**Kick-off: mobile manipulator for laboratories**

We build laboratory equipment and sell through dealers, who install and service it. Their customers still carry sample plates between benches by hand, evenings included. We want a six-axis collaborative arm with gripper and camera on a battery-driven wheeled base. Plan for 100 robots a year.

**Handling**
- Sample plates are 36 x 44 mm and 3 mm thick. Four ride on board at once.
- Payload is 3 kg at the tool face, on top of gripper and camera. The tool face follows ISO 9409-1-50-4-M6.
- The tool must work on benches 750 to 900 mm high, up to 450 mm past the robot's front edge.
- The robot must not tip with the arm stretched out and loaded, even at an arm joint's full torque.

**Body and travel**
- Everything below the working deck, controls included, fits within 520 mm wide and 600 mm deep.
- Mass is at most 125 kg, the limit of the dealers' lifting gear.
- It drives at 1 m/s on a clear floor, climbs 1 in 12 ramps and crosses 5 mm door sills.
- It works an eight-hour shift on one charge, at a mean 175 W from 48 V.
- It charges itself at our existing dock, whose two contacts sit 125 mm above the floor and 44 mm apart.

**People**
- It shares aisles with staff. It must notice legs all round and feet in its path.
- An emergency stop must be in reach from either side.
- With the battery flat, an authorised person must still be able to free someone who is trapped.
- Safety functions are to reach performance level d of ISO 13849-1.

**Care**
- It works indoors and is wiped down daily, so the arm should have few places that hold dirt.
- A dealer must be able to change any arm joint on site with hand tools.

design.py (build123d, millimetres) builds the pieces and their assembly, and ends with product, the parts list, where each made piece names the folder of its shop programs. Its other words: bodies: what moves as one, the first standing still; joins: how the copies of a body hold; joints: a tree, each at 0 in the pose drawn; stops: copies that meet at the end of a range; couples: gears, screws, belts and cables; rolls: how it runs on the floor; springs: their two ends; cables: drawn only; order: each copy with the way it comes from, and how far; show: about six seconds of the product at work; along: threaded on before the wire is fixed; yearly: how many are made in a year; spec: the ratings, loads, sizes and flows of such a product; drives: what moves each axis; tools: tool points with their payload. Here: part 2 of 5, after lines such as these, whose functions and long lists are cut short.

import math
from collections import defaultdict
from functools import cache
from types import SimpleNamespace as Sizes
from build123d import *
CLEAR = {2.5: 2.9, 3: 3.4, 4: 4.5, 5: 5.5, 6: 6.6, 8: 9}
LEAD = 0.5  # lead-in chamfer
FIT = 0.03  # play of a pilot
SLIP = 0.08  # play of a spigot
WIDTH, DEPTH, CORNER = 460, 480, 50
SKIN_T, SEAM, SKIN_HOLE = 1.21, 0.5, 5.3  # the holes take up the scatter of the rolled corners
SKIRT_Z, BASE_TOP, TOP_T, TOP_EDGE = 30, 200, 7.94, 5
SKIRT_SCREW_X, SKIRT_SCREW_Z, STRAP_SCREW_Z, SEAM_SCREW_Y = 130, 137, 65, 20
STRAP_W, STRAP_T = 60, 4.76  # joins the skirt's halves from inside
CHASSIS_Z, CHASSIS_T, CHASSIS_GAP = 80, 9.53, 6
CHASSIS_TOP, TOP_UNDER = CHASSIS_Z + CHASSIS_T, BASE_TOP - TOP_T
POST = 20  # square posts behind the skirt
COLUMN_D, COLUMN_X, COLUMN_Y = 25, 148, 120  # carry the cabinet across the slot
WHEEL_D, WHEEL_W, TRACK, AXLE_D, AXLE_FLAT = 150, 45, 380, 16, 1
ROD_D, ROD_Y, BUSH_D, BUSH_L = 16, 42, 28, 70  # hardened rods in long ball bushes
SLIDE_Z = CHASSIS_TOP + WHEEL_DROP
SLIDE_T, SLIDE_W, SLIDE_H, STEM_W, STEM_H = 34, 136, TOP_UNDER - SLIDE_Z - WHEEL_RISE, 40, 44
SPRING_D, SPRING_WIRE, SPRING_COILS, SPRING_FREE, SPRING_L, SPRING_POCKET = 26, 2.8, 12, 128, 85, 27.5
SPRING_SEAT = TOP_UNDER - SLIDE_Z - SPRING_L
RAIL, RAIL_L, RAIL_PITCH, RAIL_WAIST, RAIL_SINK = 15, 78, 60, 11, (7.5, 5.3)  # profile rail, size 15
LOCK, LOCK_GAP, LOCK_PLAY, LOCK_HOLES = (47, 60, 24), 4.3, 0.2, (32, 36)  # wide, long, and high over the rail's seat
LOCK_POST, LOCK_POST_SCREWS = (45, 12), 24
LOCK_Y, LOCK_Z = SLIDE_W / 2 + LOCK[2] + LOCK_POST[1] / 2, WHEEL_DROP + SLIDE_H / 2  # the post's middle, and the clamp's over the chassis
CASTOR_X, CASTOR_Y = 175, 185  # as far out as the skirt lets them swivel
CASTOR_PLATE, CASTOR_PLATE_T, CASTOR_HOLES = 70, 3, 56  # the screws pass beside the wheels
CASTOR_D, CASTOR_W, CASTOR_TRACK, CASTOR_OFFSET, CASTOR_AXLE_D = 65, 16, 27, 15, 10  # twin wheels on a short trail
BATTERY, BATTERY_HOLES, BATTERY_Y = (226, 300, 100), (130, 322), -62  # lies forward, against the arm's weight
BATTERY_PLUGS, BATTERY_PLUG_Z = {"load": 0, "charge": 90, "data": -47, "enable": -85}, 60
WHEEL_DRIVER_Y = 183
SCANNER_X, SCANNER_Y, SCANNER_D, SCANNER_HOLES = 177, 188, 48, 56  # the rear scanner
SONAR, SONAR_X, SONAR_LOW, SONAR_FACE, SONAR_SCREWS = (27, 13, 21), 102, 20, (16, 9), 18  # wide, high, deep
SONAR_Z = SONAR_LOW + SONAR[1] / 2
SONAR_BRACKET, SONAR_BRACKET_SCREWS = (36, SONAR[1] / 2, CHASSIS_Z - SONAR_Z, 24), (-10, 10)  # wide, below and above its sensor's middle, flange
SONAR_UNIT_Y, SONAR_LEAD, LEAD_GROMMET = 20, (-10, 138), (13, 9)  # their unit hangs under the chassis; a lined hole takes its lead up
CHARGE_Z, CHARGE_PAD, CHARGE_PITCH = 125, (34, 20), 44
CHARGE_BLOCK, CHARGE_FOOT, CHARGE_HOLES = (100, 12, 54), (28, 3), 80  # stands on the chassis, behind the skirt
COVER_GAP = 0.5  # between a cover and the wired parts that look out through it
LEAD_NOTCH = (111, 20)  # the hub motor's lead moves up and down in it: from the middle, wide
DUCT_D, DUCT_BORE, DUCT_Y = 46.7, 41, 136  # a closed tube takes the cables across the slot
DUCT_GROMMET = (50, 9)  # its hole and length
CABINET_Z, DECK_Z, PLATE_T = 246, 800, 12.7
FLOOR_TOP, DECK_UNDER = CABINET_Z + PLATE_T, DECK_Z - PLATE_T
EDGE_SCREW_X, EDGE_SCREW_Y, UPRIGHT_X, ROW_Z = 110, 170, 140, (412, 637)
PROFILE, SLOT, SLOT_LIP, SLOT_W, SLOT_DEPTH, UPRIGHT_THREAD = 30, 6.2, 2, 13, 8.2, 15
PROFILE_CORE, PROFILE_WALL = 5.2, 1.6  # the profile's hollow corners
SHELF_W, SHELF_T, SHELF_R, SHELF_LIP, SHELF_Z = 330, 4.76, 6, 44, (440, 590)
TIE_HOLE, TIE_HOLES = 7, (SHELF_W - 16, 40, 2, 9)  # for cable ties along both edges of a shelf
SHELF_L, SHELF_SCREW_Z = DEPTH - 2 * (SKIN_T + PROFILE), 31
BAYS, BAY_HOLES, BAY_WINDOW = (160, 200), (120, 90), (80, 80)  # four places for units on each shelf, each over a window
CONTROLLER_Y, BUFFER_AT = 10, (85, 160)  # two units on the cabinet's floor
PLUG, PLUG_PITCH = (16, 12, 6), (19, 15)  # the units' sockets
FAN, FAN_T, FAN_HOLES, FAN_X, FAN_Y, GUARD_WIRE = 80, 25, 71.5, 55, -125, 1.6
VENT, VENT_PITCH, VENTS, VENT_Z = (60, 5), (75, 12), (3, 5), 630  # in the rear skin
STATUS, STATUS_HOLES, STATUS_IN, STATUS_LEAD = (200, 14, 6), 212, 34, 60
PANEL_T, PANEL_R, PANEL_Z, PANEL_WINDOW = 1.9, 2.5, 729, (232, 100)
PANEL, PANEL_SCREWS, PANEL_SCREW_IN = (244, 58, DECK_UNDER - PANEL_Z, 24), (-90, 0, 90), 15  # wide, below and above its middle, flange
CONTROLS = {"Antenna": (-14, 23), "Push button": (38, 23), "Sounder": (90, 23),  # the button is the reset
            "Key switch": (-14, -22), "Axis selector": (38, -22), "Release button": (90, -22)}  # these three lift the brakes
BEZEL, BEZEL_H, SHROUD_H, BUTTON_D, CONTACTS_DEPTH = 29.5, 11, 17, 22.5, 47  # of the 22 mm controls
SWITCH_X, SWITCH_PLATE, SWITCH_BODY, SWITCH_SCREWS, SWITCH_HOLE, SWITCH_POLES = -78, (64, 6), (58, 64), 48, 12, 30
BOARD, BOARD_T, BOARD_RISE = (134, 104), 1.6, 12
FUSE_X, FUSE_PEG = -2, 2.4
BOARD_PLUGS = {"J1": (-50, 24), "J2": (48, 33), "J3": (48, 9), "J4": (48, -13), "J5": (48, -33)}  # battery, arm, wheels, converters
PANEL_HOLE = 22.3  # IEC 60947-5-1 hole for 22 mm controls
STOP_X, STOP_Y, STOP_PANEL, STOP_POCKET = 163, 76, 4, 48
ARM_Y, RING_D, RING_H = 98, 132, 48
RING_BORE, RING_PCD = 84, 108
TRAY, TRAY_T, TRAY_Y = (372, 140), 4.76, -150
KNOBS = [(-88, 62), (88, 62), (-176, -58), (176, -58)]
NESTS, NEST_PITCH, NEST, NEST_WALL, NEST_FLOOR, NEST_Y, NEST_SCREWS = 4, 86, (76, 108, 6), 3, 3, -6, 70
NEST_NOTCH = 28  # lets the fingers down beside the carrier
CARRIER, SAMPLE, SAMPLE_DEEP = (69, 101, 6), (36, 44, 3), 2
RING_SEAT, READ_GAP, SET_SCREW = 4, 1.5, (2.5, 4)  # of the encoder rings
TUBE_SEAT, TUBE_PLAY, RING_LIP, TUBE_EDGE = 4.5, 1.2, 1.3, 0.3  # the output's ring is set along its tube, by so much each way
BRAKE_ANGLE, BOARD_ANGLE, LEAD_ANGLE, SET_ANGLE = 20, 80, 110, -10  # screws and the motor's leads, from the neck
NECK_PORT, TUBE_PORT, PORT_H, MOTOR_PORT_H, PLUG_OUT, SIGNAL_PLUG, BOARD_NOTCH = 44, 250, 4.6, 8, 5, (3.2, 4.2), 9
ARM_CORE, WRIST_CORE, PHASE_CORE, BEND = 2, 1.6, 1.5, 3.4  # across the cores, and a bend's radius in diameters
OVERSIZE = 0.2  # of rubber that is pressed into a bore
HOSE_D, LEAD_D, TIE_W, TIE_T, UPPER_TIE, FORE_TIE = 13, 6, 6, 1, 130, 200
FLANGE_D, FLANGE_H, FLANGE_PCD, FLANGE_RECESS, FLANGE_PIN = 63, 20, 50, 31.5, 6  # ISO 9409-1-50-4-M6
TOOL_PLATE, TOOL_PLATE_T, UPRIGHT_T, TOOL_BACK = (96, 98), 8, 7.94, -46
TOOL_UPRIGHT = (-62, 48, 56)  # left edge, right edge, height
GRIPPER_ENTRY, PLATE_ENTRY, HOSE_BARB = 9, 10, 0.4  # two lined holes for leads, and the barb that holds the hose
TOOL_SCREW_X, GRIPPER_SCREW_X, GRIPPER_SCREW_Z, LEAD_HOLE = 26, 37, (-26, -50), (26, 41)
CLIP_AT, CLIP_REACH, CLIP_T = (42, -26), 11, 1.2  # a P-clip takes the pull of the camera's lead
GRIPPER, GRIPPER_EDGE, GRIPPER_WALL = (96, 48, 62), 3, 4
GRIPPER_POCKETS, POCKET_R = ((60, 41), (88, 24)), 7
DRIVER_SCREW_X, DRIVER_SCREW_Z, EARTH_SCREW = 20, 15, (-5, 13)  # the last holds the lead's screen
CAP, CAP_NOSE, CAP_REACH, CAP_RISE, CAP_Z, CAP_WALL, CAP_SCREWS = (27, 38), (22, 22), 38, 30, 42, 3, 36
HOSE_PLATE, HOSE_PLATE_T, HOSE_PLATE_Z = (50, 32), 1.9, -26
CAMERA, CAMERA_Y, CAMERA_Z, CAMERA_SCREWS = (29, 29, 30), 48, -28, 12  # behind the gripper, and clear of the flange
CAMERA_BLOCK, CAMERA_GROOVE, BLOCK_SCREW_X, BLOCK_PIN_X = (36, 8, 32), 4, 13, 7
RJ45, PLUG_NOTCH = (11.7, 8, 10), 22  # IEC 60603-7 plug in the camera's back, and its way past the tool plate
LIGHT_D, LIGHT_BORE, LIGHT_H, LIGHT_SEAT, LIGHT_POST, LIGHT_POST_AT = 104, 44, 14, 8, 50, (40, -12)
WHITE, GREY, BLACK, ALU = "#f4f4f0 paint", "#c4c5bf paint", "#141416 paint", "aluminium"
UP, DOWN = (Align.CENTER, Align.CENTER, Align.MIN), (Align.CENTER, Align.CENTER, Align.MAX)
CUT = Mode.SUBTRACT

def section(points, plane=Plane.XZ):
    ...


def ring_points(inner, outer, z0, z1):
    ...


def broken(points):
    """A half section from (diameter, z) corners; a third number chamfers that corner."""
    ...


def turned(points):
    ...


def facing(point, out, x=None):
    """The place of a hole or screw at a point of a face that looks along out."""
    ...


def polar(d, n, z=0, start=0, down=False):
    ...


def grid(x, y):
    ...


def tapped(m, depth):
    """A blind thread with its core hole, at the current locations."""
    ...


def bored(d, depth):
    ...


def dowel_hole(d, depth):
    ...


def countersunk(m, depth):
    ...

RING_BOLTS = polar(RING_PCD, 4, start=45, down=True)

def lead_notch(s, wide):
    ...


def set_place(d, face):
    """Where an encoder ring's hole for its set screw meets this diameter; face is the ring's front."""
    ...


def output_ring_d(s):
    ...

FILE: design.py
def output_encoder(s):
    """It slides on the tube onto a 0.5 feeler over the read heads, and its set screw locks it there. Its lip stands clear of the tube's end,
    and only leads the cores off the edge."""
    z0, lip, d, bore = s.output_ring, s.ring_top - RING_LIP, output_ring_d(s), s.tube + FIT
    with BuildPart() as ring:
        revolve(section(broken([(bore, z0, 0.2), (d, z0), (d, s.ring_top, LEAD), (s.tube - 2, s.ring_top, 0.8), (s.tube - 2, lip), (bore, lip)])),
                Axis.Z)
        with Locations(set_place(d, z0)):
            bored(SET_SCREW[0], d / 2)
    return ring.part


def port(s, name):
    """The middle of a socket's mouth on the board: +z leads out of it along the board, and x across its three plugs."""
    before_notch = math.degrees(math.atan((s.port_l / 2 + BEND * PHASE_CORE) / s.port_r))
    angle, way = {"neck": (NECK_PORT, -1), "motor": (LEAD_ANGLE + before_notch, -1), "tube": (TUBE_PORT, 1)}[name]
    return Rot(0, 0, angle) * facing((s.port_r, way * s.port_l / 2, s.board_top + PORT_H / 2), (0, way, 0), (1, 0, 0))


def joint_driver(s):
    spacers = polar(s.brake_pcd, 3, s.driver, BOARD_ANGLE)
    with BuildPart() as board:
        with BuildSketch(Plane.XY.offset(s.driver)):
            Circle(s.board / 2)
            Circle(s.tube / 2 + 1.5, mode=CUT)
            add(lead_notch(s, BOARD_NOTCH), mode=CUT)
        extrude(amount=BOARD_T)
        with Locations(*spacers):  # soldered spacers
            Cylinder(2.3, s.driver - s.brake_rear, align=DOWN)
        with Locations(*polar(s.encoder - 4, 1, s.driver, 270)):  # the motor's read head
            Box(3, 5, 1, align=DOWN)
        with Locations(*polar(output_ring_d(s) - 4, 2, s.board_top, 90)):  # two for the output, which cancel the ring's run-out
            Box(3, 5, 1, align=UP)
        with Locations(*[polar(s.board - 8, 1, s.driver, a)[0] for a in (140, 158, 176, 235, 255, 295)]):  # bridge transistors
            Box(4, 3.3, 1, align=DOWN)
        with Locations(*polar(s.tube + 12, 2, s.driver)):  # controller and gate driver
            Box(5, 5, 1, align=DOWN)
        with Locations(port(s, "neck"), port(s, "tube")):  # supply and bus, in and out, with their plugs
            with Locations((0, 0, -PLUG_OUT)):
                Box(3 * s.lane, PORT_H, s.port_l - PLUG_OUT, align=DOWN)
            with Locations((s.lane, 0), (0, 0)):
                Cylinder(s.pole / 2, PLUG_OUT, align=DOWN)
            with Locations((-s.lane, 0)):
                Box(*SIGNAL_PLUG, PLUG_OUT, align=DOWN)
        with Locations(port(s, "motor") * Pos(0, (MOTOR_PORT_H - PORT_H) / 2)):  # one keyed plug: three phases, and the brake's pair above
            with Locations((0, 0, -PLUG_OUT)):
                Box(3 * s.lane, MOTOR_PORT_H, s.port_l - PLUG_OUT, align=DOWN)
            Box(3 * s.lane - 1, MOTOR_PORT_H - 1, PLUG_OUT, align=DOWN)
        with Locations(*[p * Pos(0, 0, BOARD_T) for p in spacers]):
            bored(CLEAR[2.5], 10)
    return board.part


# ---------------------------------------------------------------- Base
POSTS = grid(2 * SKIRT_SCREW_X, DEPTH - 2 * SKIN_T - POST)
COLUMNS, RODS, CASTORS = grid(2 * COLUMN_X, 2 * COLUMN_Y), grid(2 * COLUMN_X, 2 * ROD_Y), grid(2 * CASTOR_X, 2 * CASTOR_Y)
SCANNERS = grid(2 * SCANNER_X, 2 * SCANNER_Y)[:2]
SCANNER_EARS = [(x + u, y + v) for x, y in SCANNERS for u, v in grid(SCANNER_HOLES, SCANNER_HOLES)[2:]]
BATTERY_SCREWS = [(x, BATTERY_Y + y) for x, y in grid(*BATTERY_HOLES)]
SIDES = {"right": Rot(0, 0, 0), "left": Rot(0, 0, 180)}
LOCK_POSTS = [turn * Pos(COLUMN_X, LOCK_Y, CHASSIS_TOP) for turn in SIDES.values()]
LOCK_FEET = [(i * LOCK_POST_SCREWS / 2, 0) for i in (-1, 1)]
LOCK_SCREWS = [(x + u, y + v) for x, y, _ in (p.position for p in LOCK_POSTS) for u, v in LOCK_FEET]
CHARGE_Y = DEPTH / 2 - SKIN_T - COVER_GAP
SONARS = {f"{end} {k}": Rot(0, 0, turn) * facing((i * SONAR_X, CHARGE_Y - SONAR[2], SONAR_Z), (0, -1, 0), (1, 0, 0))
          for end, turn in (("rear", 0), ("front", 180)) for k, i in ((1, -1), (2, 1))}
SONAR_HOLES = [(i * SONAR_SCREWS / 2, 0) for i in (-1, 1)]
SONAR_FEET = [p * facing((x, SONAR_BRACKET[2] - PANEL_T, PANEL_SCREW_IN), (0, -1, 0)) for p in SONARS.values() for x in SONAR_BRACKET_SCREWS]
SONAR_UNIT = Pos(0, SONAR_UNIT_Y, CHASSIS_Z) * Rot(180, 0, 0)
CHARGE_SCREWS = [(i * CHARGE_HOLES / 2, 7 - CHARGE_FOOT[0]) for i in (-1, 1)]


def unit_sizes(what, size, grams, finish, plugs, holes=BAY_HOLES, fins=0, front=False):
    """A bought unit in a case. Each cable has a socket of its own, on the top or the front"""
    return Sizes(what=what, size=size, grams=grams, finish=finish, plugs=plugs.split(", "), holes=holes, fins=fins, front=front)


UNITS = {
    "Wheel driver": unit_sizes("two-axis servo driver 48 V, 2 x 15 A, 24 V logic, with brake outputs, brake release, safe torque off and safe speed",
                               (150, 48, 70), 600, "black paint", "left, safety, logic, power, release, bus, right", (166, 30), front=True),
    "Ultrasonic unit": unit_sizes("safety evaluation unit for four ultrasonic sensors, PL d, two-channel outputs, 24 V 3 W", (125, 80, 34), 350,
                                  "yellow plastic", "front 2, rear 1, safety, rear 2, front 1", (141, 60), front=True),
    "Arm controller": unit_sizes("six-axis arm controller 48 V DC, 20 A peak, 24 V logic, CAN, with braking clamp, brake release by axis, and "
                                 "PL d safety functions: stop, limited speed, limited torque, and zones with safe inputs and outputs",
                                 (220, 160, 95), 3500, "dark grey paint", "arm, network, safety, zones, release, logic, power", (236, 120), 12),
    "Buffer": unit_sizes("buffer unit 24 V 4 A with its own 1.2 Ah battery, two fused outputs with remote off and a 60 s limit, one always live",
                         (78, 60, 60), 900, "grey paint", "release, wheels, arm, in, enable", (92, 40)),
    "Converter 12 V": unit_sizes("DC converter 48 V to 12 V, 100 W", (100, 130, 32), 450, ALU, "fans, router, in", fins=8),
    "Contactor": unit_sizes("safety contactor unit, two circuits of two poles in series, 60 V 30 A, coil 24 V, with precharge and feedback",
                            (96, 80, 60), 600, "grey plastic", "arm in, wheels in, coil, arm, wheels"),
    "Converter 24 V": unit_sizes("DC converter 48 V to 24 V, 200 W, fused outputs", (100, 150, 40), 650, ALU, "in, light, computer, safety, buffer",
                                 fins=8),
    "Computer": unit_sizes("fanless industrial computer 24 V 40 W with inertial sensor and two CAN ports", (104, 170, 62), 1500, "black paint",
                           "wheels, battery, gripper, network, in", fins=8),
    "Safety controller": unit_sizes("safety controller 24 V 6 W, two-channel inputs, relay and signal outputs", (100, 110, 70), 600, "yellow plastic",
                                    "network, gripper, in, arm, zones, contactor, stops, wheels, front scanner, rear scanner, ultrasonic, "
                                    "left lock, right lock, light 1, light 2, light 3, light 4, reset, key, sounder"),
    "Router": unit_sizes("Wi-Fi router with Ethernet switch and one PoE port, 12 V 15 W", (100, 130, 34), 450, "dark grey paint",
                         "computer, arm, in, antenna, camera, safety"),
    "Light driver": unit_sizes("ring light driver 24 V 10 W", (90, 70, 30), 200, "grey paint", "in, light")}


def make_chassis_plate():
    inset = SKIN_T + CHASSIS_GAP
    with BuildPart() as plate:
        with BuildSketch() as outline:
            RectangleRounded(WIDTH - 2 * inset, DEPTH - 2 * SKIN_T, CORNER + 5)
            with GridLocations(WIDTH, 0, 2, 1):  # room for each wheel and for the stem of its slide
                RectangleRounded(WIDTH - TRACK + WHEEL_W + 6, WHEEL_D + 16, 5, mode=CUT)
                RectangleRounded(WIDTH - 2 * COLUMN_X + SLIDE_T + 6, STEM_W + 16, 3, mode=CUT)
                RectangleRounded(WIDTH - 2 * LEAD_NOTCH[0], LEAD_NOTCH[1], 6, mode=CUT)
        extrude(amount=CHASSIS_T)
        with Locations(*POSTS, *RODS, *LOCK_SCREWS):
            Hole(CLEAR[6] / 2)
        with Locations(*COLUMNS):
            Hole(CLEAR[8] / 2)
        with Locations(*CASTORS):
            with Locations(*grid(CASTOR_HOLES, CASTOR_HOLES)):
                Hole(3)
        with Locations(*BATTERY_SCREWS):
            Hole(3)
        with Locations((0, WHEEL_DRIVER_Y)):
            with Locations(*grid(*UNITS["Wheel driver"].holes)[:2]):
                Hole(2)
        with Locations(*[(x, CHARGE_Y + y) for x, y in CHARGE_SCREWS]):
            Hole(2)
        with Locations(*[(p.position.X, p.position.Y) for p in SONAR_FEET]):
            Hole(2)
        with Locations((0, SONAR_UNIT_Y)):
            with Locations(*grid(*UNITS["Ultrasonic unit"].holes)[2:]):
                Hole(2)
        with Locations(SONAR_LEAD):
            Hole(LEAD_GROMMET[0] / 2)
    return plate.part


def make_base_top_plate():
    with BuildPart() as plate:
        with BuildSketch():
            RectangleRounded(WIDTH, DEPTH, CORNER)
        extrude(amount=-TOP_T)
        fillet(plate.edges().group_by(Axis.Z)[-1], TOP_EDGE)
        with Locations(*[(x, y - math.copysign(1.5, y)) for x, y in POSTS], *RODS):
            countersunk(6, TOP_T)
        with Locations(*COLUMNS):
            Hole(COLUMN_D / 2 + 1)
        with Locations(*SCANNERS):
            Hole(SCANNER_D / 2 + 1)
        with Locations(*SCANNER_EARS):
            Hole(2)
        with Locations((0, DUCT_Y)):
            Hole(DUCT_GROMMET[0] / 2)
    return plate.part


def make_duct():
    """Hangs by its flange from the cabinet's floor, at z = 0; its foot is pushed into the base's grommet."""
    length, flange = FLOOR_TOP - BASE_TOP + DUCT_GROMMET[1], DUCT_D + 10
    return turned(broken([(DUCT_BORE, -length, 1), (DUCT_D, -length, 1), (DUCT_D, 0), (flange, 0), (flange, 2.5), (DUCT_BORE, 2.5, 1.5)]))


def make_base_post():
    high = TOP_UNDER - CHASSIS_TOP
    with BuildPart() as post:
        Box(POST, POST, high, align=UP)
        with Locations(Rot(180, 0, 0), (0, 1.5, high)):
            tapped(6, 14)
        with Locations(facing((0, -POST / 2, SKIRT_SCREW_Z - CHASSIS_TOP), (0, -1, 0))):
            tapped(4, 9)
    return post.part


def column_profile():
    high = CABINET_Z - CHASSIS_TOP
    return broken([(0, 0), (COLUMN_D, 0, LEAD), (COLUMN_D, high, LEAD), (0, high)])


def make_column():
    with BuildPart() as column:
        revolve(section(column_profile()), Axis.Z)
        with Locations(Rot(180, 0, 0), (0, 0, CABINET_Z - CHASSIS_TOP)):
            tapped(8, 21)
    return column.part


def make_guide_rod():
    high = TOP_UNDER - CHASSIS_TOP
    with BuildPart() as rod:
        Cylinder(ROD_D / 2, high, align=UP)
        with Locations(Rot(180, 0, 0), (0, 0, high)):
            tapped(6, 12)
    return rod.part


AXLE_Z = WHEEL_D / 2 - SLIDE_Z  # in the slide, whose wings stand on z = 0
RAIL_SEAT, RAIL_HOLES = facing((0, SLIDE_W / 2, SLIDE_H / 2), (0, 1, 0), (1, 0, 0)), [(0, i * RAIL_PITCH / 2) for i in (-1, 1)]


def make_wheel_slide():
    with BuildPart() as slide:
        with BuildSketch(Plane.YZ) as outline:
            Rectangle(SLIDE_W, SLIDE_H, align=(Align.CENTER, Align.MIN))
            Rectangle(STEM_W, STEM_H, align=(Align.CENTER, Align.MAX))
            fillet(outline.vertices().filter_by(lambda v: abs(v.X) < STEM_W and abs(v.Y) < 1), 7)
            with Locations((0, AXLE_Z)):
                Circle(AXLE_D / 2, mode=CUT)
        extrude(amount=SLIDE_T / 2, both=True)
        with Locations((0, -ROD_Y, SLIDE_H), (0, ROD_Y, SLIDE_H)):  # each bush is bonded against a shoulder
            bored(BUSH_D + FIT, BUSH_L)
            bored(ROD_D + 2, SLIDE_H)
        with Locations((0, 0, SLIDE_H)):
            bored(SPRING_POCKET, SLIDE_H - SPRING_SEAT)
        with Locations(*[facing((x, 0, -STEM_H), (0, 0, -1)) for x in (-8, 8)]):  # set screws on the axle's flat
            bored(6, STEM_H + AXLE_Z)
        with Locations(*[RAIL_SEAT * Pos(x, y) for x, y in RAIL_HOLES]):
            tapped(4, 7.4)
    return slide.part


def make_lock_rail():
    """Its seat lies on z = 0, and it runs along y."""
    half, waist = RAIL / 2, RAIL_WAIST / 2
    side = [(half, 0), (half, 4), (waist, 6), (waist, 9), (half, 11), (half, RAIL - 1), (half - 1, RAIL)]
    with BuildPart() as rail:
        extrude(section(side + [(-x, z) for x, z in side[::-1]]), amount=RAIL_L / 2, both=True)
        with Locations(*[(x, y, RAIL) for x, y in RAIL_HOLES]):
            CounterBoreHole(CLEAR[4] / 2, RAIL_SINK[0] / 2, RAIL_SINK[1], RAIL)
    return rail.part


def make_suspension_lock():
    """Astride the rail, and open. Motor, wedges and floating jaws in one"""
    wide, long, high = LOCK
    with BuildPart() as lock:
        with Locations((0, 0, LOCK_GAP)):
            Box(wide, long, high - LOCK_GAP, align=UP)
        chamfer(lock.edges().filter_by(Axis.Y), 1)
        Box(RAIL + 2 * LOCK_PLAY, long, RAIL + 1, align=UP, mode=CUT)
        with Locations(*[(x, y, high) for x, y in grid(*LOCK_HOLES)]):
            bored(4, 10)
    return lock.part


LOCK_POST_HOLES = [facing((x, LOCK_POST[1] / 2, LOCK_Z + z), (0, 1, 0)) for x, z in grid(*LOCK_HOLES)]
LOCK_POST_H = round(LOCK_Z + LOCK[1] / 2)


def make_lock_post():
    """Its screws are tightened with the clamp closed, which sets it to the rail."""
    with BuildPart() as post:
        Box(*LOCK_POST, LOCK_POST_H, align=UP)
        with Locations(*from_below(LOCK_FEET, 0)):
            tapped(6, 14)
        with Locations(*LOCK_POST_HOLES):
            bored(CLEAR[4], LOCK_POST[1])
    return post.part


def make_wheel_spring():
    """The room that its coils take as fitted"""
    return turned(ring_points(SPRING_D - 2 * SPRING_WIRE, SPRING_D, 0, SPRING_L))


def make_slide_bush():
    """Sleeve, balls and seals in one"""
    bore = ROD_D + 0.04
    with BuildPart() as bush:
        revolve(section(broken([(bore, 0, LEAD), (BUSH_D, 0, LEAD), (BUSH_D, BUSH_L, LEAD), (bore, BUSH_L, LEAD)])), Axis.Z)
        for z in (8.5, BUSH_L - 10.1):  # grooves for retaining rings, unused
            revolve(section(ring_points(BUSH_D - 1, BUSH_D, z, z + 1.6)), Axis.Z, mode=CUT)
    return bush.part


def make_hub_stator():
    """Along z, which points outward; 0 is the wheel's middle."""
    inner = COLUMN_X - TRACK / 2
    with BuildPart() as core:
        revolve(section(broken([(8, inner - SLIDE_T / 2), (AXLE_D - FIT, inner - SLIDE_T / 2, LEAD), (AXLE_D - FIT, inner + SLIDE_T / 2),
                                (22, inner + SLIDE_T / 2), (22, -14), (112, -14), (112, 14),
                                (22, 14), (22, 19), (0, 19), (0, -20), (8, -20)])), Axis.Z)
        with Locations((AXLE_D / 2 - AXLE_FLAT, 0, inner)):
            Box(3, AXLE_D, SLIDE_T, align=(Align.MIN, Align.CENTER, Align.CENTER), mode=CUT)
    return core.part


def make_hub_wheel():
    half = WHEEL_W / 2
    with BuildPart() as wheel:
        revolve(section(broken([(22.1, -half), (WHEEL_D, -half), (WHEEL_D, half), (0, half), (0, 19.2), (22.1, 19.2), (22.1, 14.2), (113, 14.2),
                                (113, -14.2), (22.1, -14.2)])), Axis.Z)
        fillet(wheel.edges().filter_by(GeomType.CIRCLE).filter_by(lambda e: e.radius > WHEEL_D / 2 - 1), 7)
        for side in (-1, 1):
            revolve(section(ring_points(50, 118, side * (half - 2), side * half)), Axis.Z, mode=CUT)
    return wheel.part


def make_castor_plate():
    with BuildPart() as plate:
        with BuildSketch():
            RectangleRounded(CASTOR_PLATE, CASTOR_PLATE, 6)
            with Locations(*grid(CASTOR_HOLES, CASTOR_HOLES)):
                Circle(3.1, mode=CUT)
        extrude(amount=-CASTOR_PLATE_T)
        revolve(section(broken([(0, 0), (56, 0), (56, -9, 1), (12, -9), (12, -12), (0, -12)])), Axis.Z)  # upper race and king pin
    return plate.part


CASTOR_AXLE = (-CASTOR_OFFSET, 0, CASTOR_D / 2 - CHASSIS_Z)


def make_castor_fork():
    """A tongue between the two wheels."""
    x, _, z = CASTOR_AXLE
    with BuildPart() as fork:
        revolve(section(broken([(12.2, -9.1), (52, -9.1), (52, -13, 1), (0, -13), (0, -12.1), (12.2, -12.1)])), Axis.Z)  # lower race
        extrude(section([(24, -13), (-24, -13), (x - 12, z), (x - 8, z - 10), (x + 8, z - 10), (24, -20)]),
                amount=(CASTOR_TRACK - CASTOR_W) / 2 - LEAD, both=True)
        with Locations(facing(CASTOR_AXLE, (0, 1, 0))):
            Cylinder(CASTOR_AXLE_D / 2, CASTOR_TRACK + CASTOR_W)
    return fork.part


def make_castor_wheel():
    half, bore, hub, rim = CASTOR_W / 2, CASTOR_AXLE_D + 0.1, 26, CASTOR_D - 16
    side = [(bore, half), (hub, half), (hub, half - 3), (rim, half - 3), (rim, half), (CASTOR_D, half, 2)]
    return turned(broken([(d, -z, *edge) for d, z, *edge in side] + side[::-1]))


def unit_sockets(u):
    """The foot of each socket, by its name; they stand in rows."""
    (wide, deep, _), (across, along) = u.size, PLUG_PITCH
    row = math.ceil(len(u.plugs) / math.ceil(len(u.plugs) / (wide // across)))
    first = facing((0, -deep / 2, 25), (0, -1, 0), (1, 0, 0)) if u.front else Pos(0, 10 - deep / 2, u.size[2])
    return {name: first * Pos((k % row - (row - 1) / 2) * across, k // row * along, 0) for k, name in enumerate(u.plugs)}


def flanged_case(size, holes, m):
    with BuildPart() as case:
        with BuildSketch():
            RectangleRounded(max(size[0], holes[0] + 3 * m), max(size[1], holes[1] + 3 * m), 3)
            with Locations(*grid(*holes)):
                Circle(CLEAR[m] / 2, mode=CUT)
        extrude(amount=2)
        with BuildSketch():
            RectangleRounded(size[0], size[1], 4)
        extrude(amount=size[2])
    return case.part


def cased_unit(u):
    with BuildPart() as unit:
        add(flanged_case(u.size, u.holes, 4))
        if u.fins:
            with Locations((0, 12, u.size[2])):
                with GridLocations(u.size[0] / (u.fins + 1), 0, u.fins, 1):
                    Box(4, u.size[1] - 34, 8, align=DOWN, mode=CUT)
        with Locations(*unit_sockets(u).values()):
            Box(*PLUG, align=UP)
    return unit.part


def make_battery():
    with BuildPart() as pack:
        add(flanged_case(BATTERY, BATTERY_HOLES, 6))
        with Locations(*[(x, BATTERY[1] / 2 + 6, BATTERY_PLUG_Z) for x in BATTERY_PLUGS.values()]):
            Box(24, 12, 16)
    return pack.part


def make_scanner():
    """0 is the face of its ears; the turret looks out through the slot."""
    with BuildPart() as scanner:
        with BuildSketch():
            with Locations(Rot(0, 0, -45)):
                SlotCenterToCenter(SCANNER_HOLES * math.sqrt(2), 12)
            with Locations(*grid(SCANNER_HOLES, SCANNER_HOLES)[2:]):
                Circle(CLEAR[4] / 2, mode=CUT)
        extrude(amount=-3)
        revolve(section(broken([(0, -32), (56, -32, 2), (56, 0), (SCANNER_D, 0), (SCANNER_D, 18), (SCANNER_D - 2, 19), (SCANNER_D - 2, 42),
                                (SCANNER_D, 43), (SCANNER_D, 51, 2), (0, 51)])), Axis.Z)
    return scanner.part


def hanger(wide, low, top, flange, screws):
    """An angle of sheet. Its outer face lies on z = 0 and y is up; the flange is screwed under a plate."""
    with BuildPart() as angle:
        with BuildSketch(Plane.YZ) as side:
            Polygon((-low, 0), (top, 0), (top, flange), (top - PANEL_T, flange), (top - PANEL_T, PANEL_T), (-low, PANEL_T), align=None)
            for corner, r in (((top, 0), PANEL_R + PANEL_T), ((top - PANEL_T, PANEL_T), PANEL_R)):
                fillet(side.vertices().sort_by_distance((*corner, 0))[0], r)
        extrude(amount=wide / 2, both=True)
        with Locations(*[facing((x, top, PANEL_SCREW_IN), (0, 1, 0)) for x in screws]):
            bored(CLEAR[4], PANEL_T)
    return angle.part


def make_sensor_bracket():
    with BuildPart() as bracket:
        add(hanger(*SONAR_BRACKET, SONAR_BRACKET_SCREWS))
        with Locations(*SONAR_HOLES):
            Hole(CLEAR[3] / 2)
    return bracket.part


def make_ultrasonic_sensor():
    """Its back lies on z = 0 and y is up; its membrane lies low, under the skirt's edge."""
    with BuildPart() as sensor:
        with BuildSketch():
            RectangleRounded(*SONAR[:2], 2)
        extrude(amount=-SONAR[2])
        with BuildSketch(Plane.XY.offset(-SONAR[2])):
            with Locations((0, (SONAR_FACE[1] - SONAR[1]) / 2 + 0.7)):
                SlotOverall(*SONAR_FACE)
        extrude(amount=LEAD, mode=CUT)
        with Locations(*SONAR_HOLES):
            bored(3, 7.5)
    return sensor.part


def make_charging_contacts():
    """Stands on z = 0 with its face at y = 0; two copper pads look out through the skirt."""
    back = (Align.CENTER, Align.MAX, Align.MIN)
    with BuildPart() as block:
        Box(*CHARGE_BLOCK, align=back)
        Box(CHARGE_BLOCK[0], *CHARGE_FOOT, align=back)
        with Locations(facing((0, 0, CHARGE_Z - CHASSIS_TOP), (0, 1, 0), (1, 0, 0))):
            with GridLocations(CHARGE_PITCH, 0, 2, 1):
                Box(*CHARGE_PAD, 2.5, align=UP)
        with Locations(*CHARGE_SCREWS):
            Hole(CLEAR[4] / 2)
    return block.part


def wrap_outline():
    """Half the way round the body, in sheet: the front, two corners and half of each side."""
    with BuildSketch() as outline:
        RectangleRounded(WIDTH, DEPTH, CORNER)
        RectangleRounded(WIDTH - 2 * SKIN_T, DEPTH - 2 * SKIN_T, CORNER - SKIN_T, mode=CUT)
        with Locations((0, -SEAM / 2)):
            Rectangle(2 * WIDTH, DEPTH, align=(Align.CENTER, Align.MIN), mode=CUT)
    return outline.sketch


def wrap_places(front, sides):
    """Screws of one half: (x, z) on its face, and (distance from the seam, z) on its sides, each on both hands."""
    return [facing((i * x, -DEPTH / 2, z), (0, -1, 0)) for x, z in front
            for i in (-1, 1)], *[[facing((i * WIDTH / 2, -y, z), (i, 0, 0)) for y, z in sides] for i in (-1, 1)]


EDGE_Z = (CABINET_Z + PLATE_T / 2, DECK_Z - PLATE_T / 2)
SKIRT_SCREWS = [(SKIRT_SCREW_X, SKIRT_SCREW_Z)], [(SEAM_SCREW_Y, z) for z in (SKIRT_SCREW_Z, STRAP_SCREW_Z)]
SKIN_SCREWS = ([(EDGE_SCREW_X, z) for z in EDGE_Z] + [(UPRIGHT_X, z) for z in ROW_Z],
               [(SEAM_SCREW_Y, z) for z in (*EDGE_Z, *ROW_Z)] + [(EDGE_SCREW_Y, EDGE_Z[1])])
FRONT = Plane.XZ.offset(DEPTH / 2)


def wrap(z0, z1, screws):
    with BuildPart() as half:
        extrude(Pos(0, 0, z0) * wrap_outline(), amount=z1 - z0)
        with Locations(*[p for side in wrap_places(*screws) for p in side]):
            bored(SKIN_HOLE, 2 * SKIN_T)
    return half.part


def make_front_skirt():
    return wrap(SKIRT_Z, TOP_UNDER, SKIRT_SCREWS)


def charging_windows():
    with BuildSketch() as windows:
        with Locations((0, CHARGE_Z)):
            with GridLocations(CHARGE_PITCH, 0, 2, 1):
                RectangleRounded(CHARGE_PAD[0] + 4, CHARGE_PAD[1] + 4, 2)
    return windows.sketch


def make_rear_skirt():
    with BuildPart() as skirt:
        add(make_front_skirt())
        extrude(FRONT * charging_windows(), amount=-2 * SKIN_T, mode=CUT)
    return skirt.part


def make_skirt_strap():
    with BuildPart() as strap:
        with BuildSketch():
            RectangleRounded(STRAP_W, SKIRT_SCREW_Z - STRAP_SCREW_Z + 20, 4)
            with Locations(*grid(2 * SEAM_SCREW_Y, SKIRT_SCREW_Z - STRAP_SCREW_Z)):
                Circle(2, mode=CUT)
        extrude(amount=STRAP_T)
    return strap.part


# ---------------------------------------------------------------- Cabinet
FACE_UPRIGHTS = grid(2 * UPRIGHT_X, DEPTH - 2 * SKIN_T - PROFILE)
SIDE_UPRIGHTS = grid(WIDTH - 2 * SKIN_T - PROFILE, 2 * SEAM_SCREW_Y)
FANS, STOPS = [(-FAN_X, FAN_Y), (FAN_X, FAN_Y)], [(-STOP_X, STOP_Y), (STOP_X, STOP_Y)]
PANEL_Y, SWITCH_HOLES = DEPTH / 2 - SKIN_T - COVER_GAP, grid(SWITCH_SCREWS, SWITCH_SCREWS)
PANEL_HOLES = {PANEL_HOLE: list(CONTROLS.values()), SWITCH_HOLE: [(SWITCH_X, 0)], CLEAR[4]: [(SWITCH_X + x, y) for x, y in SWITCH_HOLES]}
STATUS_LIGHTS = [Rot(0, 0, 90 * k) * Pos(0, (WIDTH if k % 2 else DEPTH) / 2 - STATUS_IN) for k in range(4)]
STATUS_SCREWS = [(i * STATUS_HOLES / 2, 0) for i in (-1, 1)]
STATUS_LEADS = [p * Pos(-STATUS_LEAD, 0) for p in STATUS_LIGHTS]


def make_front_skin():
    return wrap(CABINET_Z, DECK_Z, SKIN_SCREWS)


def rear_windows():
    with BuildSketch() as windows:
        with Locations((0, VENT_Z)):
            with GridLocations(*VENT_PITCH, *VENTS):
                SlotOverall(*VENT)
        with Locations((0, PANEL_Z)):
            RectangleRounded(*PANEL_WINDOW, 6)
    return windows.sketch


def make_rear_skin():
    with BuildPart() as skin:
        add(make_front_skin())
        extrude(FRONT * rear_windows(), amount=-2 * SKIN_T, mode=CUT)
    return skin.part


def make_service_panel():
    with BuildPart() as panel:
        add(hanger(*PANEL, PANEL_SCREWS))
        for d, spots in PANEL_HOLES.items():
            with Locations(*spots):
                Hole(d / 2)
    return panel.part


def cabinet_plate(z0):
    """Floor or deck: the skins are screwed into its edge."""
    mid = z0 + PLATE_T / 2
    with BuildPart() as plate:
        with BuildSketch():
            RectangleRounded(WIDTH - 2 * SKIN_T, DEPTH - 2 * SKIN_T, CORNER)
        extrude(amount=PLATE_T)
        places = wrap_places(*[[(a, PLATE_T / 2) for a, z in row if abs(z - mid) < 1] for row in SKIN_SCREWS])
        with Locations(*[Rot(0, 0, turn) * p * Pos(0, 0, -SKIN_T) for side in places for p in side for turn in (0, 180)]):
            tapped(4, 7.9)
    return plate.part


def make_cabinet_floor():
    with BuildPart() as floor:
        add(cabinet_plate(CABINET_Z))
        with Locations(*[facing((x, y, 0), (0, 0, -1)) for x, y in FACE_UPRIGHTS + SIDE_UPRIGHTS]):
            countersunk(6, PLATE_T)
        with Locations(*COLUMNS):
            Hole(CLEAR[8] / 2)
        with Locations((0, DUCT_Y)):
            Hole(DUCT_D / 2 + 0.4)
        with Locations(*FANS):
            Hole(FAN / 2 - 3)
            with Locations(*grid(FAN_HOLES, FAN_HOLES)):
                Hole(2)
        with Locations((0, CONTROLLER_Y)):
            with Locations(*grid(*UNITS["Arm controller"].holes)):
                Hole(2)
        with Locations(BUFFER_AT):
            with Locations(*grid(*UNITS["Buffer"].holes)[:2]):
                Hole(2)
        with Locations(*STATUS_LIGHTS):
            with Locations(*STATUS_SCREWS):
                Hole(2)
        with Locations(*STATUS_LEADS):
            Hole(LEAD_GROMMET[0] / 2)
    return floor.part


def make_deck():
    with BuildPart() as deck:
        add(cabinet_plate(DECK_UNDER))
        with Locations(*[(x, y, PLATE_T) for x, y in FACE_UPRIGHTS + SIDE_UPRIGHTS]):
            countersunk(6, PLATE_T)
        with Locations(*STOPS):
            Hole(PANEL_HOLE / 2)
            Cylinder(STOP_POCKET / 2, PLATE_T - STOP_PANEL, align=UP, mode=CUT)
        with Locations((0, ARM_Y)):
            Hole(RING_BORE / 2 - 5)
            with Locations(*RING_BOLTS):
                Hole(CLEAR[8] / 2)
        with Locations(*[(x, TRAY_Y + y) for x, y in KNOBS]):
            Hole(2)
        with Locations(*[facing((x, PANEL_Y - PANEL_SCREW_IN, 0), (0, 0, -1)) for x in PANEL_SCREWS]):
            tapped(4, 7.2)
    return deck.part


def profile_outline():
    """Slot 6 profile, 30 x 30: one side, turned four times."""
    h, lip = PROFILE / 2, PROFILE / 2 - SLOT_LIP
    half = [(h - 1, h), (SLOT / 2, h), (SLOT / 2, lip), (SLOT_W / 2, lip), (SLOT_W / 2, lip - 3), (3.5, h - SLOT_DEPTH)]
    side = half + [(-x, y) for x, y in half[::-1]]
    return [p for turn in (lambda x, y: (x, y), lambda x, y: (-y, x), lambda x, y: (-x, -y), lambda x, y: (y, -x)) for p in [turn(*q) for q in side]]


PROFILE_CORES = grid(*[PROFILE - 2 * PROFILE_WALL - PROFILE_CORE] * 2)


def make_upright():
    high = DECK_UNDER - FLOOR_TOP
    with BuildPart() as upright:
        with BuildSketch():
            Polygon(*profile_outline(), align=None)
            Circle(2.5, mode=CUT)
            with Locations(*PROFILE_CORES):
                Rectangle(PROFILE_CORE, PROFILE_CORE, mode=CUT)
        extrude(amount=high)
        with Locations(Rot(180, 0, 0), (0, 0, high)):
            bored(6, UPRIGHT_THREAD)
    return upright.part


def make_slot_nut():
    """Bears on the lips at z = 0; the slot runs along x. Its sprung ball presses on the slot's floor, so it stays where it is put."""
    side = [(2.95, 0.9), (2.95, 0), (5.3, 0), (5.3, -3.2), (3.5, -5)]
    with BuildPart() as nut:
        extrude(section(side + [(-y, z) for y, z in side[::-1]], Plane.YZ.offset(-6)), amount=17, dir=(1, 0, 0))
        with Locations((8.9, 0, SLOT_LIP - SLOT_DEPTH + 1.5)):
            Sphere(1.5)
        Hole(2)
    return nut.part


SHELF_HOLES = [(x + u, y + v) for x, y in grid(*BAYS) for u, v in grid(*BAY_HOLES)]


def shelf_windows():
    with BuildSketch() as windows:
        with Locations(*grid(*BAYS)):
            RectangleRounded(*BAY_WINDOW, 10)
    return windows.sketch


def make_shelf():
    with BuildPart() as shelf:
        with BuildSketch(Plane.YZ):
            with Locations((0, SHELF_LIP)):
                RectangleRounded(SHELF_L, 2 * SHELF_LIP, SHELF_R + SHELF_T)
                RectangleRounded(SHELF_L - 2 * SHELF_T, 2 * (SHELF_LIP - SHELF_T), SHELF_R, mode=CUT)
                Rectangle(2 * SHELF_L, 2 * SHELF_LIP, align=(Align.CENTER, Align.MIN), mode=CUT)
        extrude(amount=SHELF_W / 2, both=True)
        with Locations(*[facing((x, 0, SHELF_SCREW_Z), (0, 1, 0)) for x in (-UPRIGHT_X, UPRIGHT_X)]):
            Hole(CLEAR[4] / 2)
        with Locations(*SHELF_HOLES):
            Hole(2)
        with GridLocations(*TIE_HOLES):
            Hole(TIE_HOLE / 2)
        extrude(shelf_windows(), amount=SHELF_T, mode=CUT)
    return shelf.part


def make_power_board():
    with BuildPart() as board:
        with BuildSketch():
            Rectangle(*BOARD)
            with Locations(*grid(*BAY_HOLES)):
                Circle(2.15, mode=CUT)
            with Locations(*[(FUSE_X, y) for _, y in list(BOARD_PLUGS.values())[1:]]):
                Circle(FUSE_PEG / 2, mode=CUT)
        extrude(amount=BOARD_T)
    return board.part


def standoff(length):
    with BuildPart() as post:
        with BuildSketch():
            RegularPolygon(3.5, 6, major_radius=False)
        extrude(amount=length)
        with Locations((0, 0, length)):
            bored(4, 9)
        Cylinder(2, 6, align=DOWN)
    return post.part


def make_fan():
    """Frame and impeller in one"""
    with BuildPart() as fan:
        with BuildSketch():
            RectangleRounded(FAN, FAN, 4)
            Circle(FAN / 2 - 2, mode=CUT)
            with Locations(*grid(FAN_HOLES, FAN_HOLES)):
                Circle(CLEAR[4] / 2, mode=CUT)
        extrude(amount=FAN_T)
        Cylinder(16, FAN_T - 1, align=UP)
        Box(FAN - 2, 4, 2, align=UP)
        with Locations(*[p * Rot(35, 0, 0) for p in polar(50, 7, FAN_T / 2 + 1)]):
            Box(22, 22, 1.2)
    return fan.part


def make_fan_guard():
    with BuildPart() as guard:
        with BuildSketch():
            for r in range(FAN // 2 - 2, 5, -7):
                Circle(r)
                Circle(r - GUARD_WIRE, mode=CUT)
            for angle in (-45, 45):
                Rectangle(FAN_HOLES * math.sqrt(2), GUARD_WIRE, rotation=angle)
            with Locations(*grid(FAN_HOLES, FAN_HOLES)):
                Circle(CLEAR[4] / 2 + GUARD_WIRE)
                Circle(CLEAR[4] / 2, mode=CUT)
        extrude(amount=-GUARD_WIRE)
    return guard.part


def grommet(hole, length):
    """Lines a hole that cables pass; its flange lies on z = 0."""
    bore, neck, flange = hole - 3.5, hole + OVERSIZE, hole + 4
    return turned(broken([(bore, -length), (neck, -length, LEAD), (neck, 0), (flange, 0), (flange, 1.5, LEAD), (bore, 1.5, LEAD)]))


def make_stop_body():
    with BuildPart() as body:
        revolve(section(broken([(0, -13), (22, -13), (22, 0), (27, 0), (27, 11, 1), (18.3, 11), (18.3, -1), (0, -1)])), Axis.Z)
    return body.part


def make_stop_head():
    with BuildPart() as head:
        with BuildSketch(Plane.XZ):
            with BuildLine():
                Polyline((0, 4), (9, 4), (9, 16), (13, 16), (14, 31), (20, 34), (20, 40))
                ThreePointArc((20, 40), (18.5, 43.5), (15, 45))
                TangentArc((0, 47), (15, 45), tangent=(1, 0))
                Line((0, 47), (0, 4))
            make_face()
        revolve(axis=Axis.Z)
    return head.part


def make_panel_nut():
    with BuildPart() as nut:
        revolve(section(ring_points(22, 29, -6, 0)), Axis.Z)
        with PolarLocations(14.5, 12):
            Hole(1.4)
    return nut.part


def make_stop_contacts():
    with BuildPart() as contacts:
        with Locations((0, 0, -13)):
            Box(29.5, 29.5, 6, align=DOWN)
        with Locations((0, 0, -19)):
            with GridLocations(10, 0, 2, 1):
                Box(9.7, 38, 28, align=DOWN)
    return contacts.part


def control_body(high):
    """The bezel and barrel of a 22 mm control."""
    return turned(broken([(0, -13), (22, -13), (22, 0), (BEZEL, 0), (BEZEL, high, 2), (BUTTON_D + 0.3, high), (BUTTON_D + 0.3, 1), (0, 1)]))


def make_button_cap():
    return turned(broken([(0, 5.2), (BUTTON_D, 5.2), (BUTTON_D, BEZEL_H, 0.8), (0, BEZEL_H)]))


def make_key_lock():
    """In the middle position, the only one in which the key comes out; the key is kept elsewhere."""
    with BuildPart() as lock:
        revolve(section(broken([(0, 1.1), (BUTTON_D, 1.1), (BUTTON_D, BEZEL_H, 0.8), (0, BEZEL_H)])), Axis.Z)
        with Locations((0, 0, BEZEL_H)):
            Box(2, 8, 8, align=DOWN, mode=CUT)
    return lock.part


def make_selector_knob():
    with BuildPart() as knob:
        revolve(section(broken([(0, 1.1), (BUTTON_D, 1.1), (BUTTON_D, BEZEL_H + 1, 0.8), (0, BEZEL_H + 1)])), Axis.Z)
        with BuildSketch(Plane.XY.offset(BEZEL_H + 1)):
            SlotOverall(BUTTON_D - 2, 6, rotation=90)
        extrude(amount=12)
    return knob.part


def make_sounder():
    with BuildPart() as sounder:
        revolve(section(broken([(0, -CONTACTS_DEPTH), (21, -CONTACTS_DEPTH), (21, -12), (22, -12), (22, 0), (BEZEL, 0), (BEZEL, BEZEL_H, 2),
                                (0, BEZEL_H)])), Axis.Z)
        with Locations(*polar(14, 6, BEZEL_H)):
            bored(3, 3)
    return sounder.part

def make_main_switch():
    """Behind the panel, whose face is z = 0; its terminals lie in its back."""
    wide, deep = SWITCH_BODY
    with BuildPart() as switch:
        with BuildSketch(Plane.XY.offset(-PANEL_T)):
            RectangleRounded(wide, wide, 4)
        extrude(amount=PANEL_T - deep)
        with Locations(*on_top(SWITCH_HOLES, -PANEL_T)):
            bored(4, 10)
        with Locations((0, 0, -PANEL_T)):
            bored(8.1, 12)
    return switch.part


def make_main_switch_plate():
    wide, thick = SWITCH_PLATE
    with BuildPart() as plate:
        with BuildSketch():
            RectangleRounded(wide, wide, 4)
        extrude(amount=thick)
        Hole(8.1 / 2)
        with Locations(*SWITCH_HOLES):
            Hole(CLEAR[4] / 2)
    return plate.part


def make_main_switch_knob():
    """Switched on; off, its grip lies level and takes a padlock."""
    seat = SWITCH_PLATE[1] + 0.1
    with BuildPart() as knob:
        revolve(section(broken([(0, -12), (8, -12, LEAD), (8, seat), (44, seat), (44, seat + 6, 1.5), (0, seat + 6)])), Axis.Z)
        with BuildSketch(Plane.XY.offset(seat + 6)):
            SlotOverall(40, 11, rotation=90)
        extrude(amount=18)
        with Locations(facing((0, 10, seat + 15), (1, 0, 0))):
            Hole(3.5)
    return knob.part


def make_status_light():
    """Its back lies on z = 0."""
    with BuildPart() as bar:
        with BuildSketch():
            RectangleRounded(STATUS_HOLES + 12, STATUS[1], 3)
            with Locations(*STATUS_SCREWS):
                Circle(CLEAR[4] / 2, mode=CUT)
        extrude(amount=-2)
        Box(*STATUS, align=DOWN)
        fillet(bar.edges().filter_by(Axis.X).group_by(Axis.Z)[0], 3)
    return bar.part


def make_antenna():
    return turned(broken([(0, -12), (22, -12), (22, 0), (48, 0), (46, 14, 3), (0, 14)]))


def make_hose_gland():
    with BuildPart() as gland:
        revolve(section(broken([(HOSE_D + 0.5, -10), (20, -10), (20, 0), (24, 0), (24, 26, 3), (HOSE_D + 0.5, 26)])), Axis.Z)
        with BuildSketch():
            RegularPolygon(13, 6, major_radius=False)
            Circle(10, mode=CUT)
        extrude(amount=6)
    return gland.part


def make_blanking_plug():
    with BuildPart() as plug:
        revolve(section(broken([(0, -8), (20, -8), (20, 0), (24, 0), (24, 6, 1.5), (0, 6)])), Axis.Z)
        with Locations((0, 0, 6)):
            Box(16, 2, 2, align=DOWN, mode=CUT)
    return plug.part


NEST_X = [(k - (NESTS - 1) / 2) * NEST_PITCH for k in range(NESTS)]
NEST_HOLES = [(0, -NEST_SCREWS / 2), (0, NEST_SCREWS / 2)]


def make_tray():
    with BuildPart() as tray:
        with BuildSketch():
            RectangleRounded(*TRAY, 6)
            with Locations(*KNOBS):
                Circle(CLEAR[4] / 2, mode=CUT)
            with Locations(*[(x, NEST_Y + y) for x in NEST_X for _, y in NEST_HOLES]):
                Circle(1.5, mode=CUT)
        extrude(amount=TRAY_T)
    return tray.part


def make_nest():
    with BuildPart() as nest:
        with BuildSketch():
            RectangleRounded(*NEST[:2], 3)
        extrude(amount=NEST[2])
        with BuildSketch(Plane.XY.offset(NEST_FLOOR)):
            RectangleRounded(NEST[0] - 2 * NEST_WALL, NEST[1] - 2 * NEST_WALL, 1.5)
        extrude(amount=NEST[2], mode=CUT)
        chamfer(nest.faces().sort_by(Axis.Z)[-1].inner_wires()[0].edges(), 1)
        with Locations((0, 0, NEST_FLOOR)):
            Box(NEST_NOTCH, NEST[1], NEST[2], align=UP, mode=CUT)
        with Locations(*[(x, y, NEST_FLOOR) for x, y in NEST_HOLES]):
            countersunk(3, NEST_FLOOR)
    return nest.part


def make_carrier():
    with BuildPart() as carrier:
        with BuildSketch():
            RectangleRounded(*CARRIER[:2], 2)
        extrude(amount=CARRIER[2])
        with Locations((0, 0, CARRIER[2])):
            Box(SAMPLE[0] + 0.6, SAMPLE[1] + 0.6, SAMPLE_DEEP, align=DOWN, mode=CUT)
    return carrier.part


def make_sample():
    with BuildPart() as sample:
        with BuildSketch():
            RectangleRounded(*SAMPLE[:2], 3)
        extrude(amount=SAMPLE[2])
    return sample.part


def make_thumb_screw():
    return turned(broken([(0, -10), (4, -10, 0.4), (4, 0), (8, 0), (8, 6), (16, 6, 0.5), (16, 9.5, 0.5), (0, 9.5)]))  # DIN 464 M4 x 10


def strap(d):
    """Round a link of this diameter, with an eye for the hose on +x."""
    with BuildPart() as tie:
        with BuildSketch():
            Circle(d / 2 + TIE_T)
            with Locations((d / 2 + TIE_T + HOSE_D / 2 + 0.5, 0)):
                Circle(HOSE_D / 2 + 0.5 + 1.5 * TIE_T)
                Circle(HOSE_D / 2 + 0.5, mode=CUT)
            Circle(d / 2, mode=CUT)
        extrude(amount=TIE_W / 2, both=True)
    return tie.part


# ---------------------------------------------------------------- Tool
UPRIGHT_Y = TOOL_BACK + UPRIGHT_T / 2
LIGHT_HOLES = [(i * LIGHT_POST_AT[0], LIGHT_POST_AT[1]) for i in (-1, 1)]
LIGHT_POSTS = [(x, CAMERA_Y + y) for x, y in LIGHT_HOLES]
GRIPPER_SCREWS = [(i * GRIPPER_SCREW_X, z) for i in (-1, 1) for z in GRIPPER_SCREW_Z]
CAMERA_HOLES = [(0, CAMERA_Z + i * CAMERA_SCREWS / 2) for i in (-1, 1)]
HOSE_PLATE_SCREWS = [(TOOL_UPRIGHT[0] + 7, HOSE_PLATE_Z + i * 9) for i in (-1, 1)]
BLOCK_Y = CAMERA_Y - (CAMERA[1] + CAMERA_BLOCK[1]) / 2  # in front of the camera, so that the plate ends short of the wrist
BLOCK_SCREWS, BLOCK_PINS = [[(i * x, BLOCK_Y) for i in (-1, 1)] for x in (BLOCK_SCREW_X, BLOCK_PIN_X)]
CLIP_SCREW = (CLIP_AT[0] - CLIP_REACH, CLIP_AT[1])


def make_tool_plate():
    with BuildPart() as plate:
        with BuildSketch():
            with Locations((0, TOOL_BACK + TOOL_PLATE[1] / 2)):
                RectangleRounded(*TOOL_PLATE, 4)
            SlotCenterPoint((0, CAMERA_Y + PLUG_NOTCH), (0, CAMERA_Y), PLUG_NOTCH, mode=CUT)
        extrude(amount=-TOOL_PLATE_T)
        revolve(section(broken([(0, 0), (FLANGE_RECESS - SLIP, 0), (FLANGE_RECESS - SLIP, 4, LEAD), (0, 4)])), Axis.Z)
        with Locations(*polar(FLANGE_PCD, 4, -TOOL_PLATE_T, 45, down=True)):
            countersunk(6, TOOL_PLATE_T)
        with Locations(*polar(FLANGE_PCD, 1, start=90)):
            bored(FLANGE_PIN - 0.02, TOOL_PLATE_T)
        with Locations(*[(x, UPRIGHT_Y) for x in (-TOOL_SCREW_X, TOOL_SCREW_X)]):
            bored(CLEAR[4], TOOL_PLATE_T)
        with Locations(*LIGHT_POSTS, CLIP_SCREW):
            bored(4, TOOL_PLATE_T)
        with Locations(*BLOCK_SCREWS):
            countersunk(3, TOOL_PLATE_T)
        with Locations(*BLOCK_PINS):
            bored(3.02, TOOL_PLATE_T)
        with Locations(LEAD_HOLE):
            bored(PLATE_ENTRY, TOOL_PLATE_T)
    return plate.part


def make_tool_upright():
    """Flat: x and y are the tool's x and z; z = 0 is its back."""
    left, right, high = TOOL_UPRIGHT
    with BuildPart() as plate:
        with BuildSketch():
            with Locations(((left + right) / 2, -TOOL_PLATE_T - high / 2)):
                RectangleRounded(right - left, high, 4)
        extrude(amount=UPRIGHT_T)
        with Locations(*GRIPPER_SCREWS):
            Hole(CLEAR[4] / 2)
        with Locations(*HOSE_PLATE_SCREWS):
            Hole(1.5)
        with Locations(*[facing((x, -TOOL_PLATE_T, UPRIGHT_T / 2), (0, 1, 0)) for x in (-TOOL_SCREW_X, TOOL_SCREW_X)]):
            tapped(4, 9.2)
    return plate.part


def make_hose_plate():
    (x, _), (w, h) = HOSE_PLATE_SCREWS[0], HOSE_PLATE
    with BuildPart() as plate:
        with BuildSketch():
            with Locations((x + 5 - w / 2, HOSE_PLATE_Z)):
                RectangleRounded(w, h, 3)
            with Locations(*HOSE_PLATE_SCREWS):
                Circle(CLEAR[3] / 2, mode=CUT)
            with Locations((x - 28, HOSE_PLATE_Z)):  # for cable ties
                with PolarLocations(9, 4):
                    Circle(3.5, mode=CUT)
        extrude(amount=HOSE_PLATE_T)
    return plate.part


def make_camera_block():
    """Hangs from z = 0 on two dowels; the camera lies square in its groove."""
    wide, thick, high = CAMERA_BLOCK
    with BuildPart() as block:
        with Locations((0, -CAMERA_GROOVE / 2)):
            Box(wide, thick + CAMERA_GROOVE, high, align=DOWN)
        with Locations((0, -thick / 2)):
            Box(CAMERA[0] + SLIP, CAMERA_GROOVE, high, align=(Align.CENTER, Align.MAX, Align.MAX), mode=CUT)
        with Locations(*[facing((0, 0, z + TOOL_PLATE_T), (0, 1, 0)) for _, z in CAMERA_HOLES]):
            Hole(CLEAR[3] / 2)
        with Locations(*[(x, 0) for x, _ in BLOCK_SCREWS]):
            tapped(3, 9.5)
        with Locations(*[(x, 0) for x, _ in BLOCK_PINS]):
            dowel_hole(2.98, 7)
    return block.part


def make_camera():
    with BuildPart() as camera:
        Box(*CAMERA)
        fillet(camera.edges().filter_by(Axis.Z), 2)
        z = -CAMERA[2] / 2  # C-mount lens
        revolve(section(broken([(0, z), (25.4, z), (25.4, z - 3), (30, z - 3), (30, z - 12), (28, z - 12), (28, z - 15), (30, z - 15), (30, z - 26),
                                (24, z - 26), (22, z - 23), (0, z - 23)])), Axis.Z)
        with Locations(*[facing((0, CAMERA[1] / 2, y - CAMERA_Z), (0, 1, 0)) for _, y in CAMERA_HOLES]):
            bored(3, 7)
        with Locations((0, 0, CAMERA[2] / 2)):
            Box(RJ45[0] + 0.2, RJ45[1] + 0.2, RJ45[2], align=DOWN, mode=CUT)
    return camera.part


CLIP_Z = CLIP_T + LEAD_D / 2  # the lead's height over the tool plate


def make_camera_plug():
    """Angled, so that it stays under the wrist; 0 is the camera's back."""
    neck = CLIP_Z - CAMERA_Z - CAMERA[2] / 2
    with BuildPart() as plug:
        Box(*RJ45, align=DOWN)
        Box(14, 13, neck + 6, align=UP)
        with Locations(facing((0, 0, neck), (1, 0, 0))):
            Cylinder(LEAD_D / 2 + 0.8, 15, align=UP)
    return plug.part


def make_lead_clip():
    """The lead runs along y; both legs lie toward +x, as screwed down."""
    with BuildPart() as clip:
        with BuildSketch(Plane.XZ):
            with Locations((0, CLIP_Z)):
                Circle(CLIP_Z)
            Rectangle(CLIP_REACH + 5, 2 * CLIP_T, align=(Align.MIN, Align.MIN))
            with Locations((0, CLIP_Z)):
                Circle(LEAD_D / 2, mode=CUT)
        extrude(amount=5, both=True)
        fillet(clip.edges().filter_by(Axis.Z).group_by(Axis.X)[-1], 4)
        with Locations((CLIP_REACH, 0)):
            Hole(2.2)
    return clip.part


def make_ring_light():
    with BuildPart() as light:
        revolve(section(broken([(LIGHT_BORE, 0), (LIGHT_D, 0, 1), (LIGHT_D, -LIGHT_H, 1), (LIGHT_D - 8, -LIGHT_H), (LIGHT_D - 8, 4 - LIGHT_H),
                                (LIGHT_BORE + 6, 4 - LIGHT_H), (LIGHT_BORE + 6, -LIGHT_H), (LIGHT_BORE, -LIGHT_H)])), Axis.Z)
        with Locations(*from_below(LIGHT_HOLES, -LIGHT_H)):
            CounterBoreHole(CLEAR[4] / 2, 4, LIGHT_H - LIGHT_SEAT, LIGHT_H)
    return light.part


def make_light_post():
    return turned(ring_points(CLEAR[4], 8, 0, LIGHT_POST))


def make_light_diffuser():
    with BuildPart() as diffuser:
        with BuildSketch(Plane.XY.offset(-LIGHT_H)):
            Circle(LIGHT_D / 2 - 4)
            Circle(LIGHT_BORE / 2 + 3, mode=CUT)
            with Locations(*LIGHT_HOLES):
                Circle(4, mode=CUT)
        extrude(amount=4)
    return diffuser.part


CAP_PLACES = [facing((-GRIPPER[0] / 2, i * CAP_SCREWS / 2, CAP_Z), (-1, 0, 0)) for i in (-1, 1)]
EARTH_PLACE = facing((-GRIPPER[0] / 2, *EARTH_SCREW), (-1, 0, 0))
DRIVER_PLACES = [facing((i * DRIVER_SCREW_X, -GRIPPER[1] / 2, DRIVER_SCREW_Z), (0, -1, 0)) for i in (-1, 1)]


def gripper_pocket():
    with BuildSketch() as pocket:
        for size in GRIPPER_POCKETS:
            RectangleRounded(*size, POCKET_R)
    return pocket.sketch
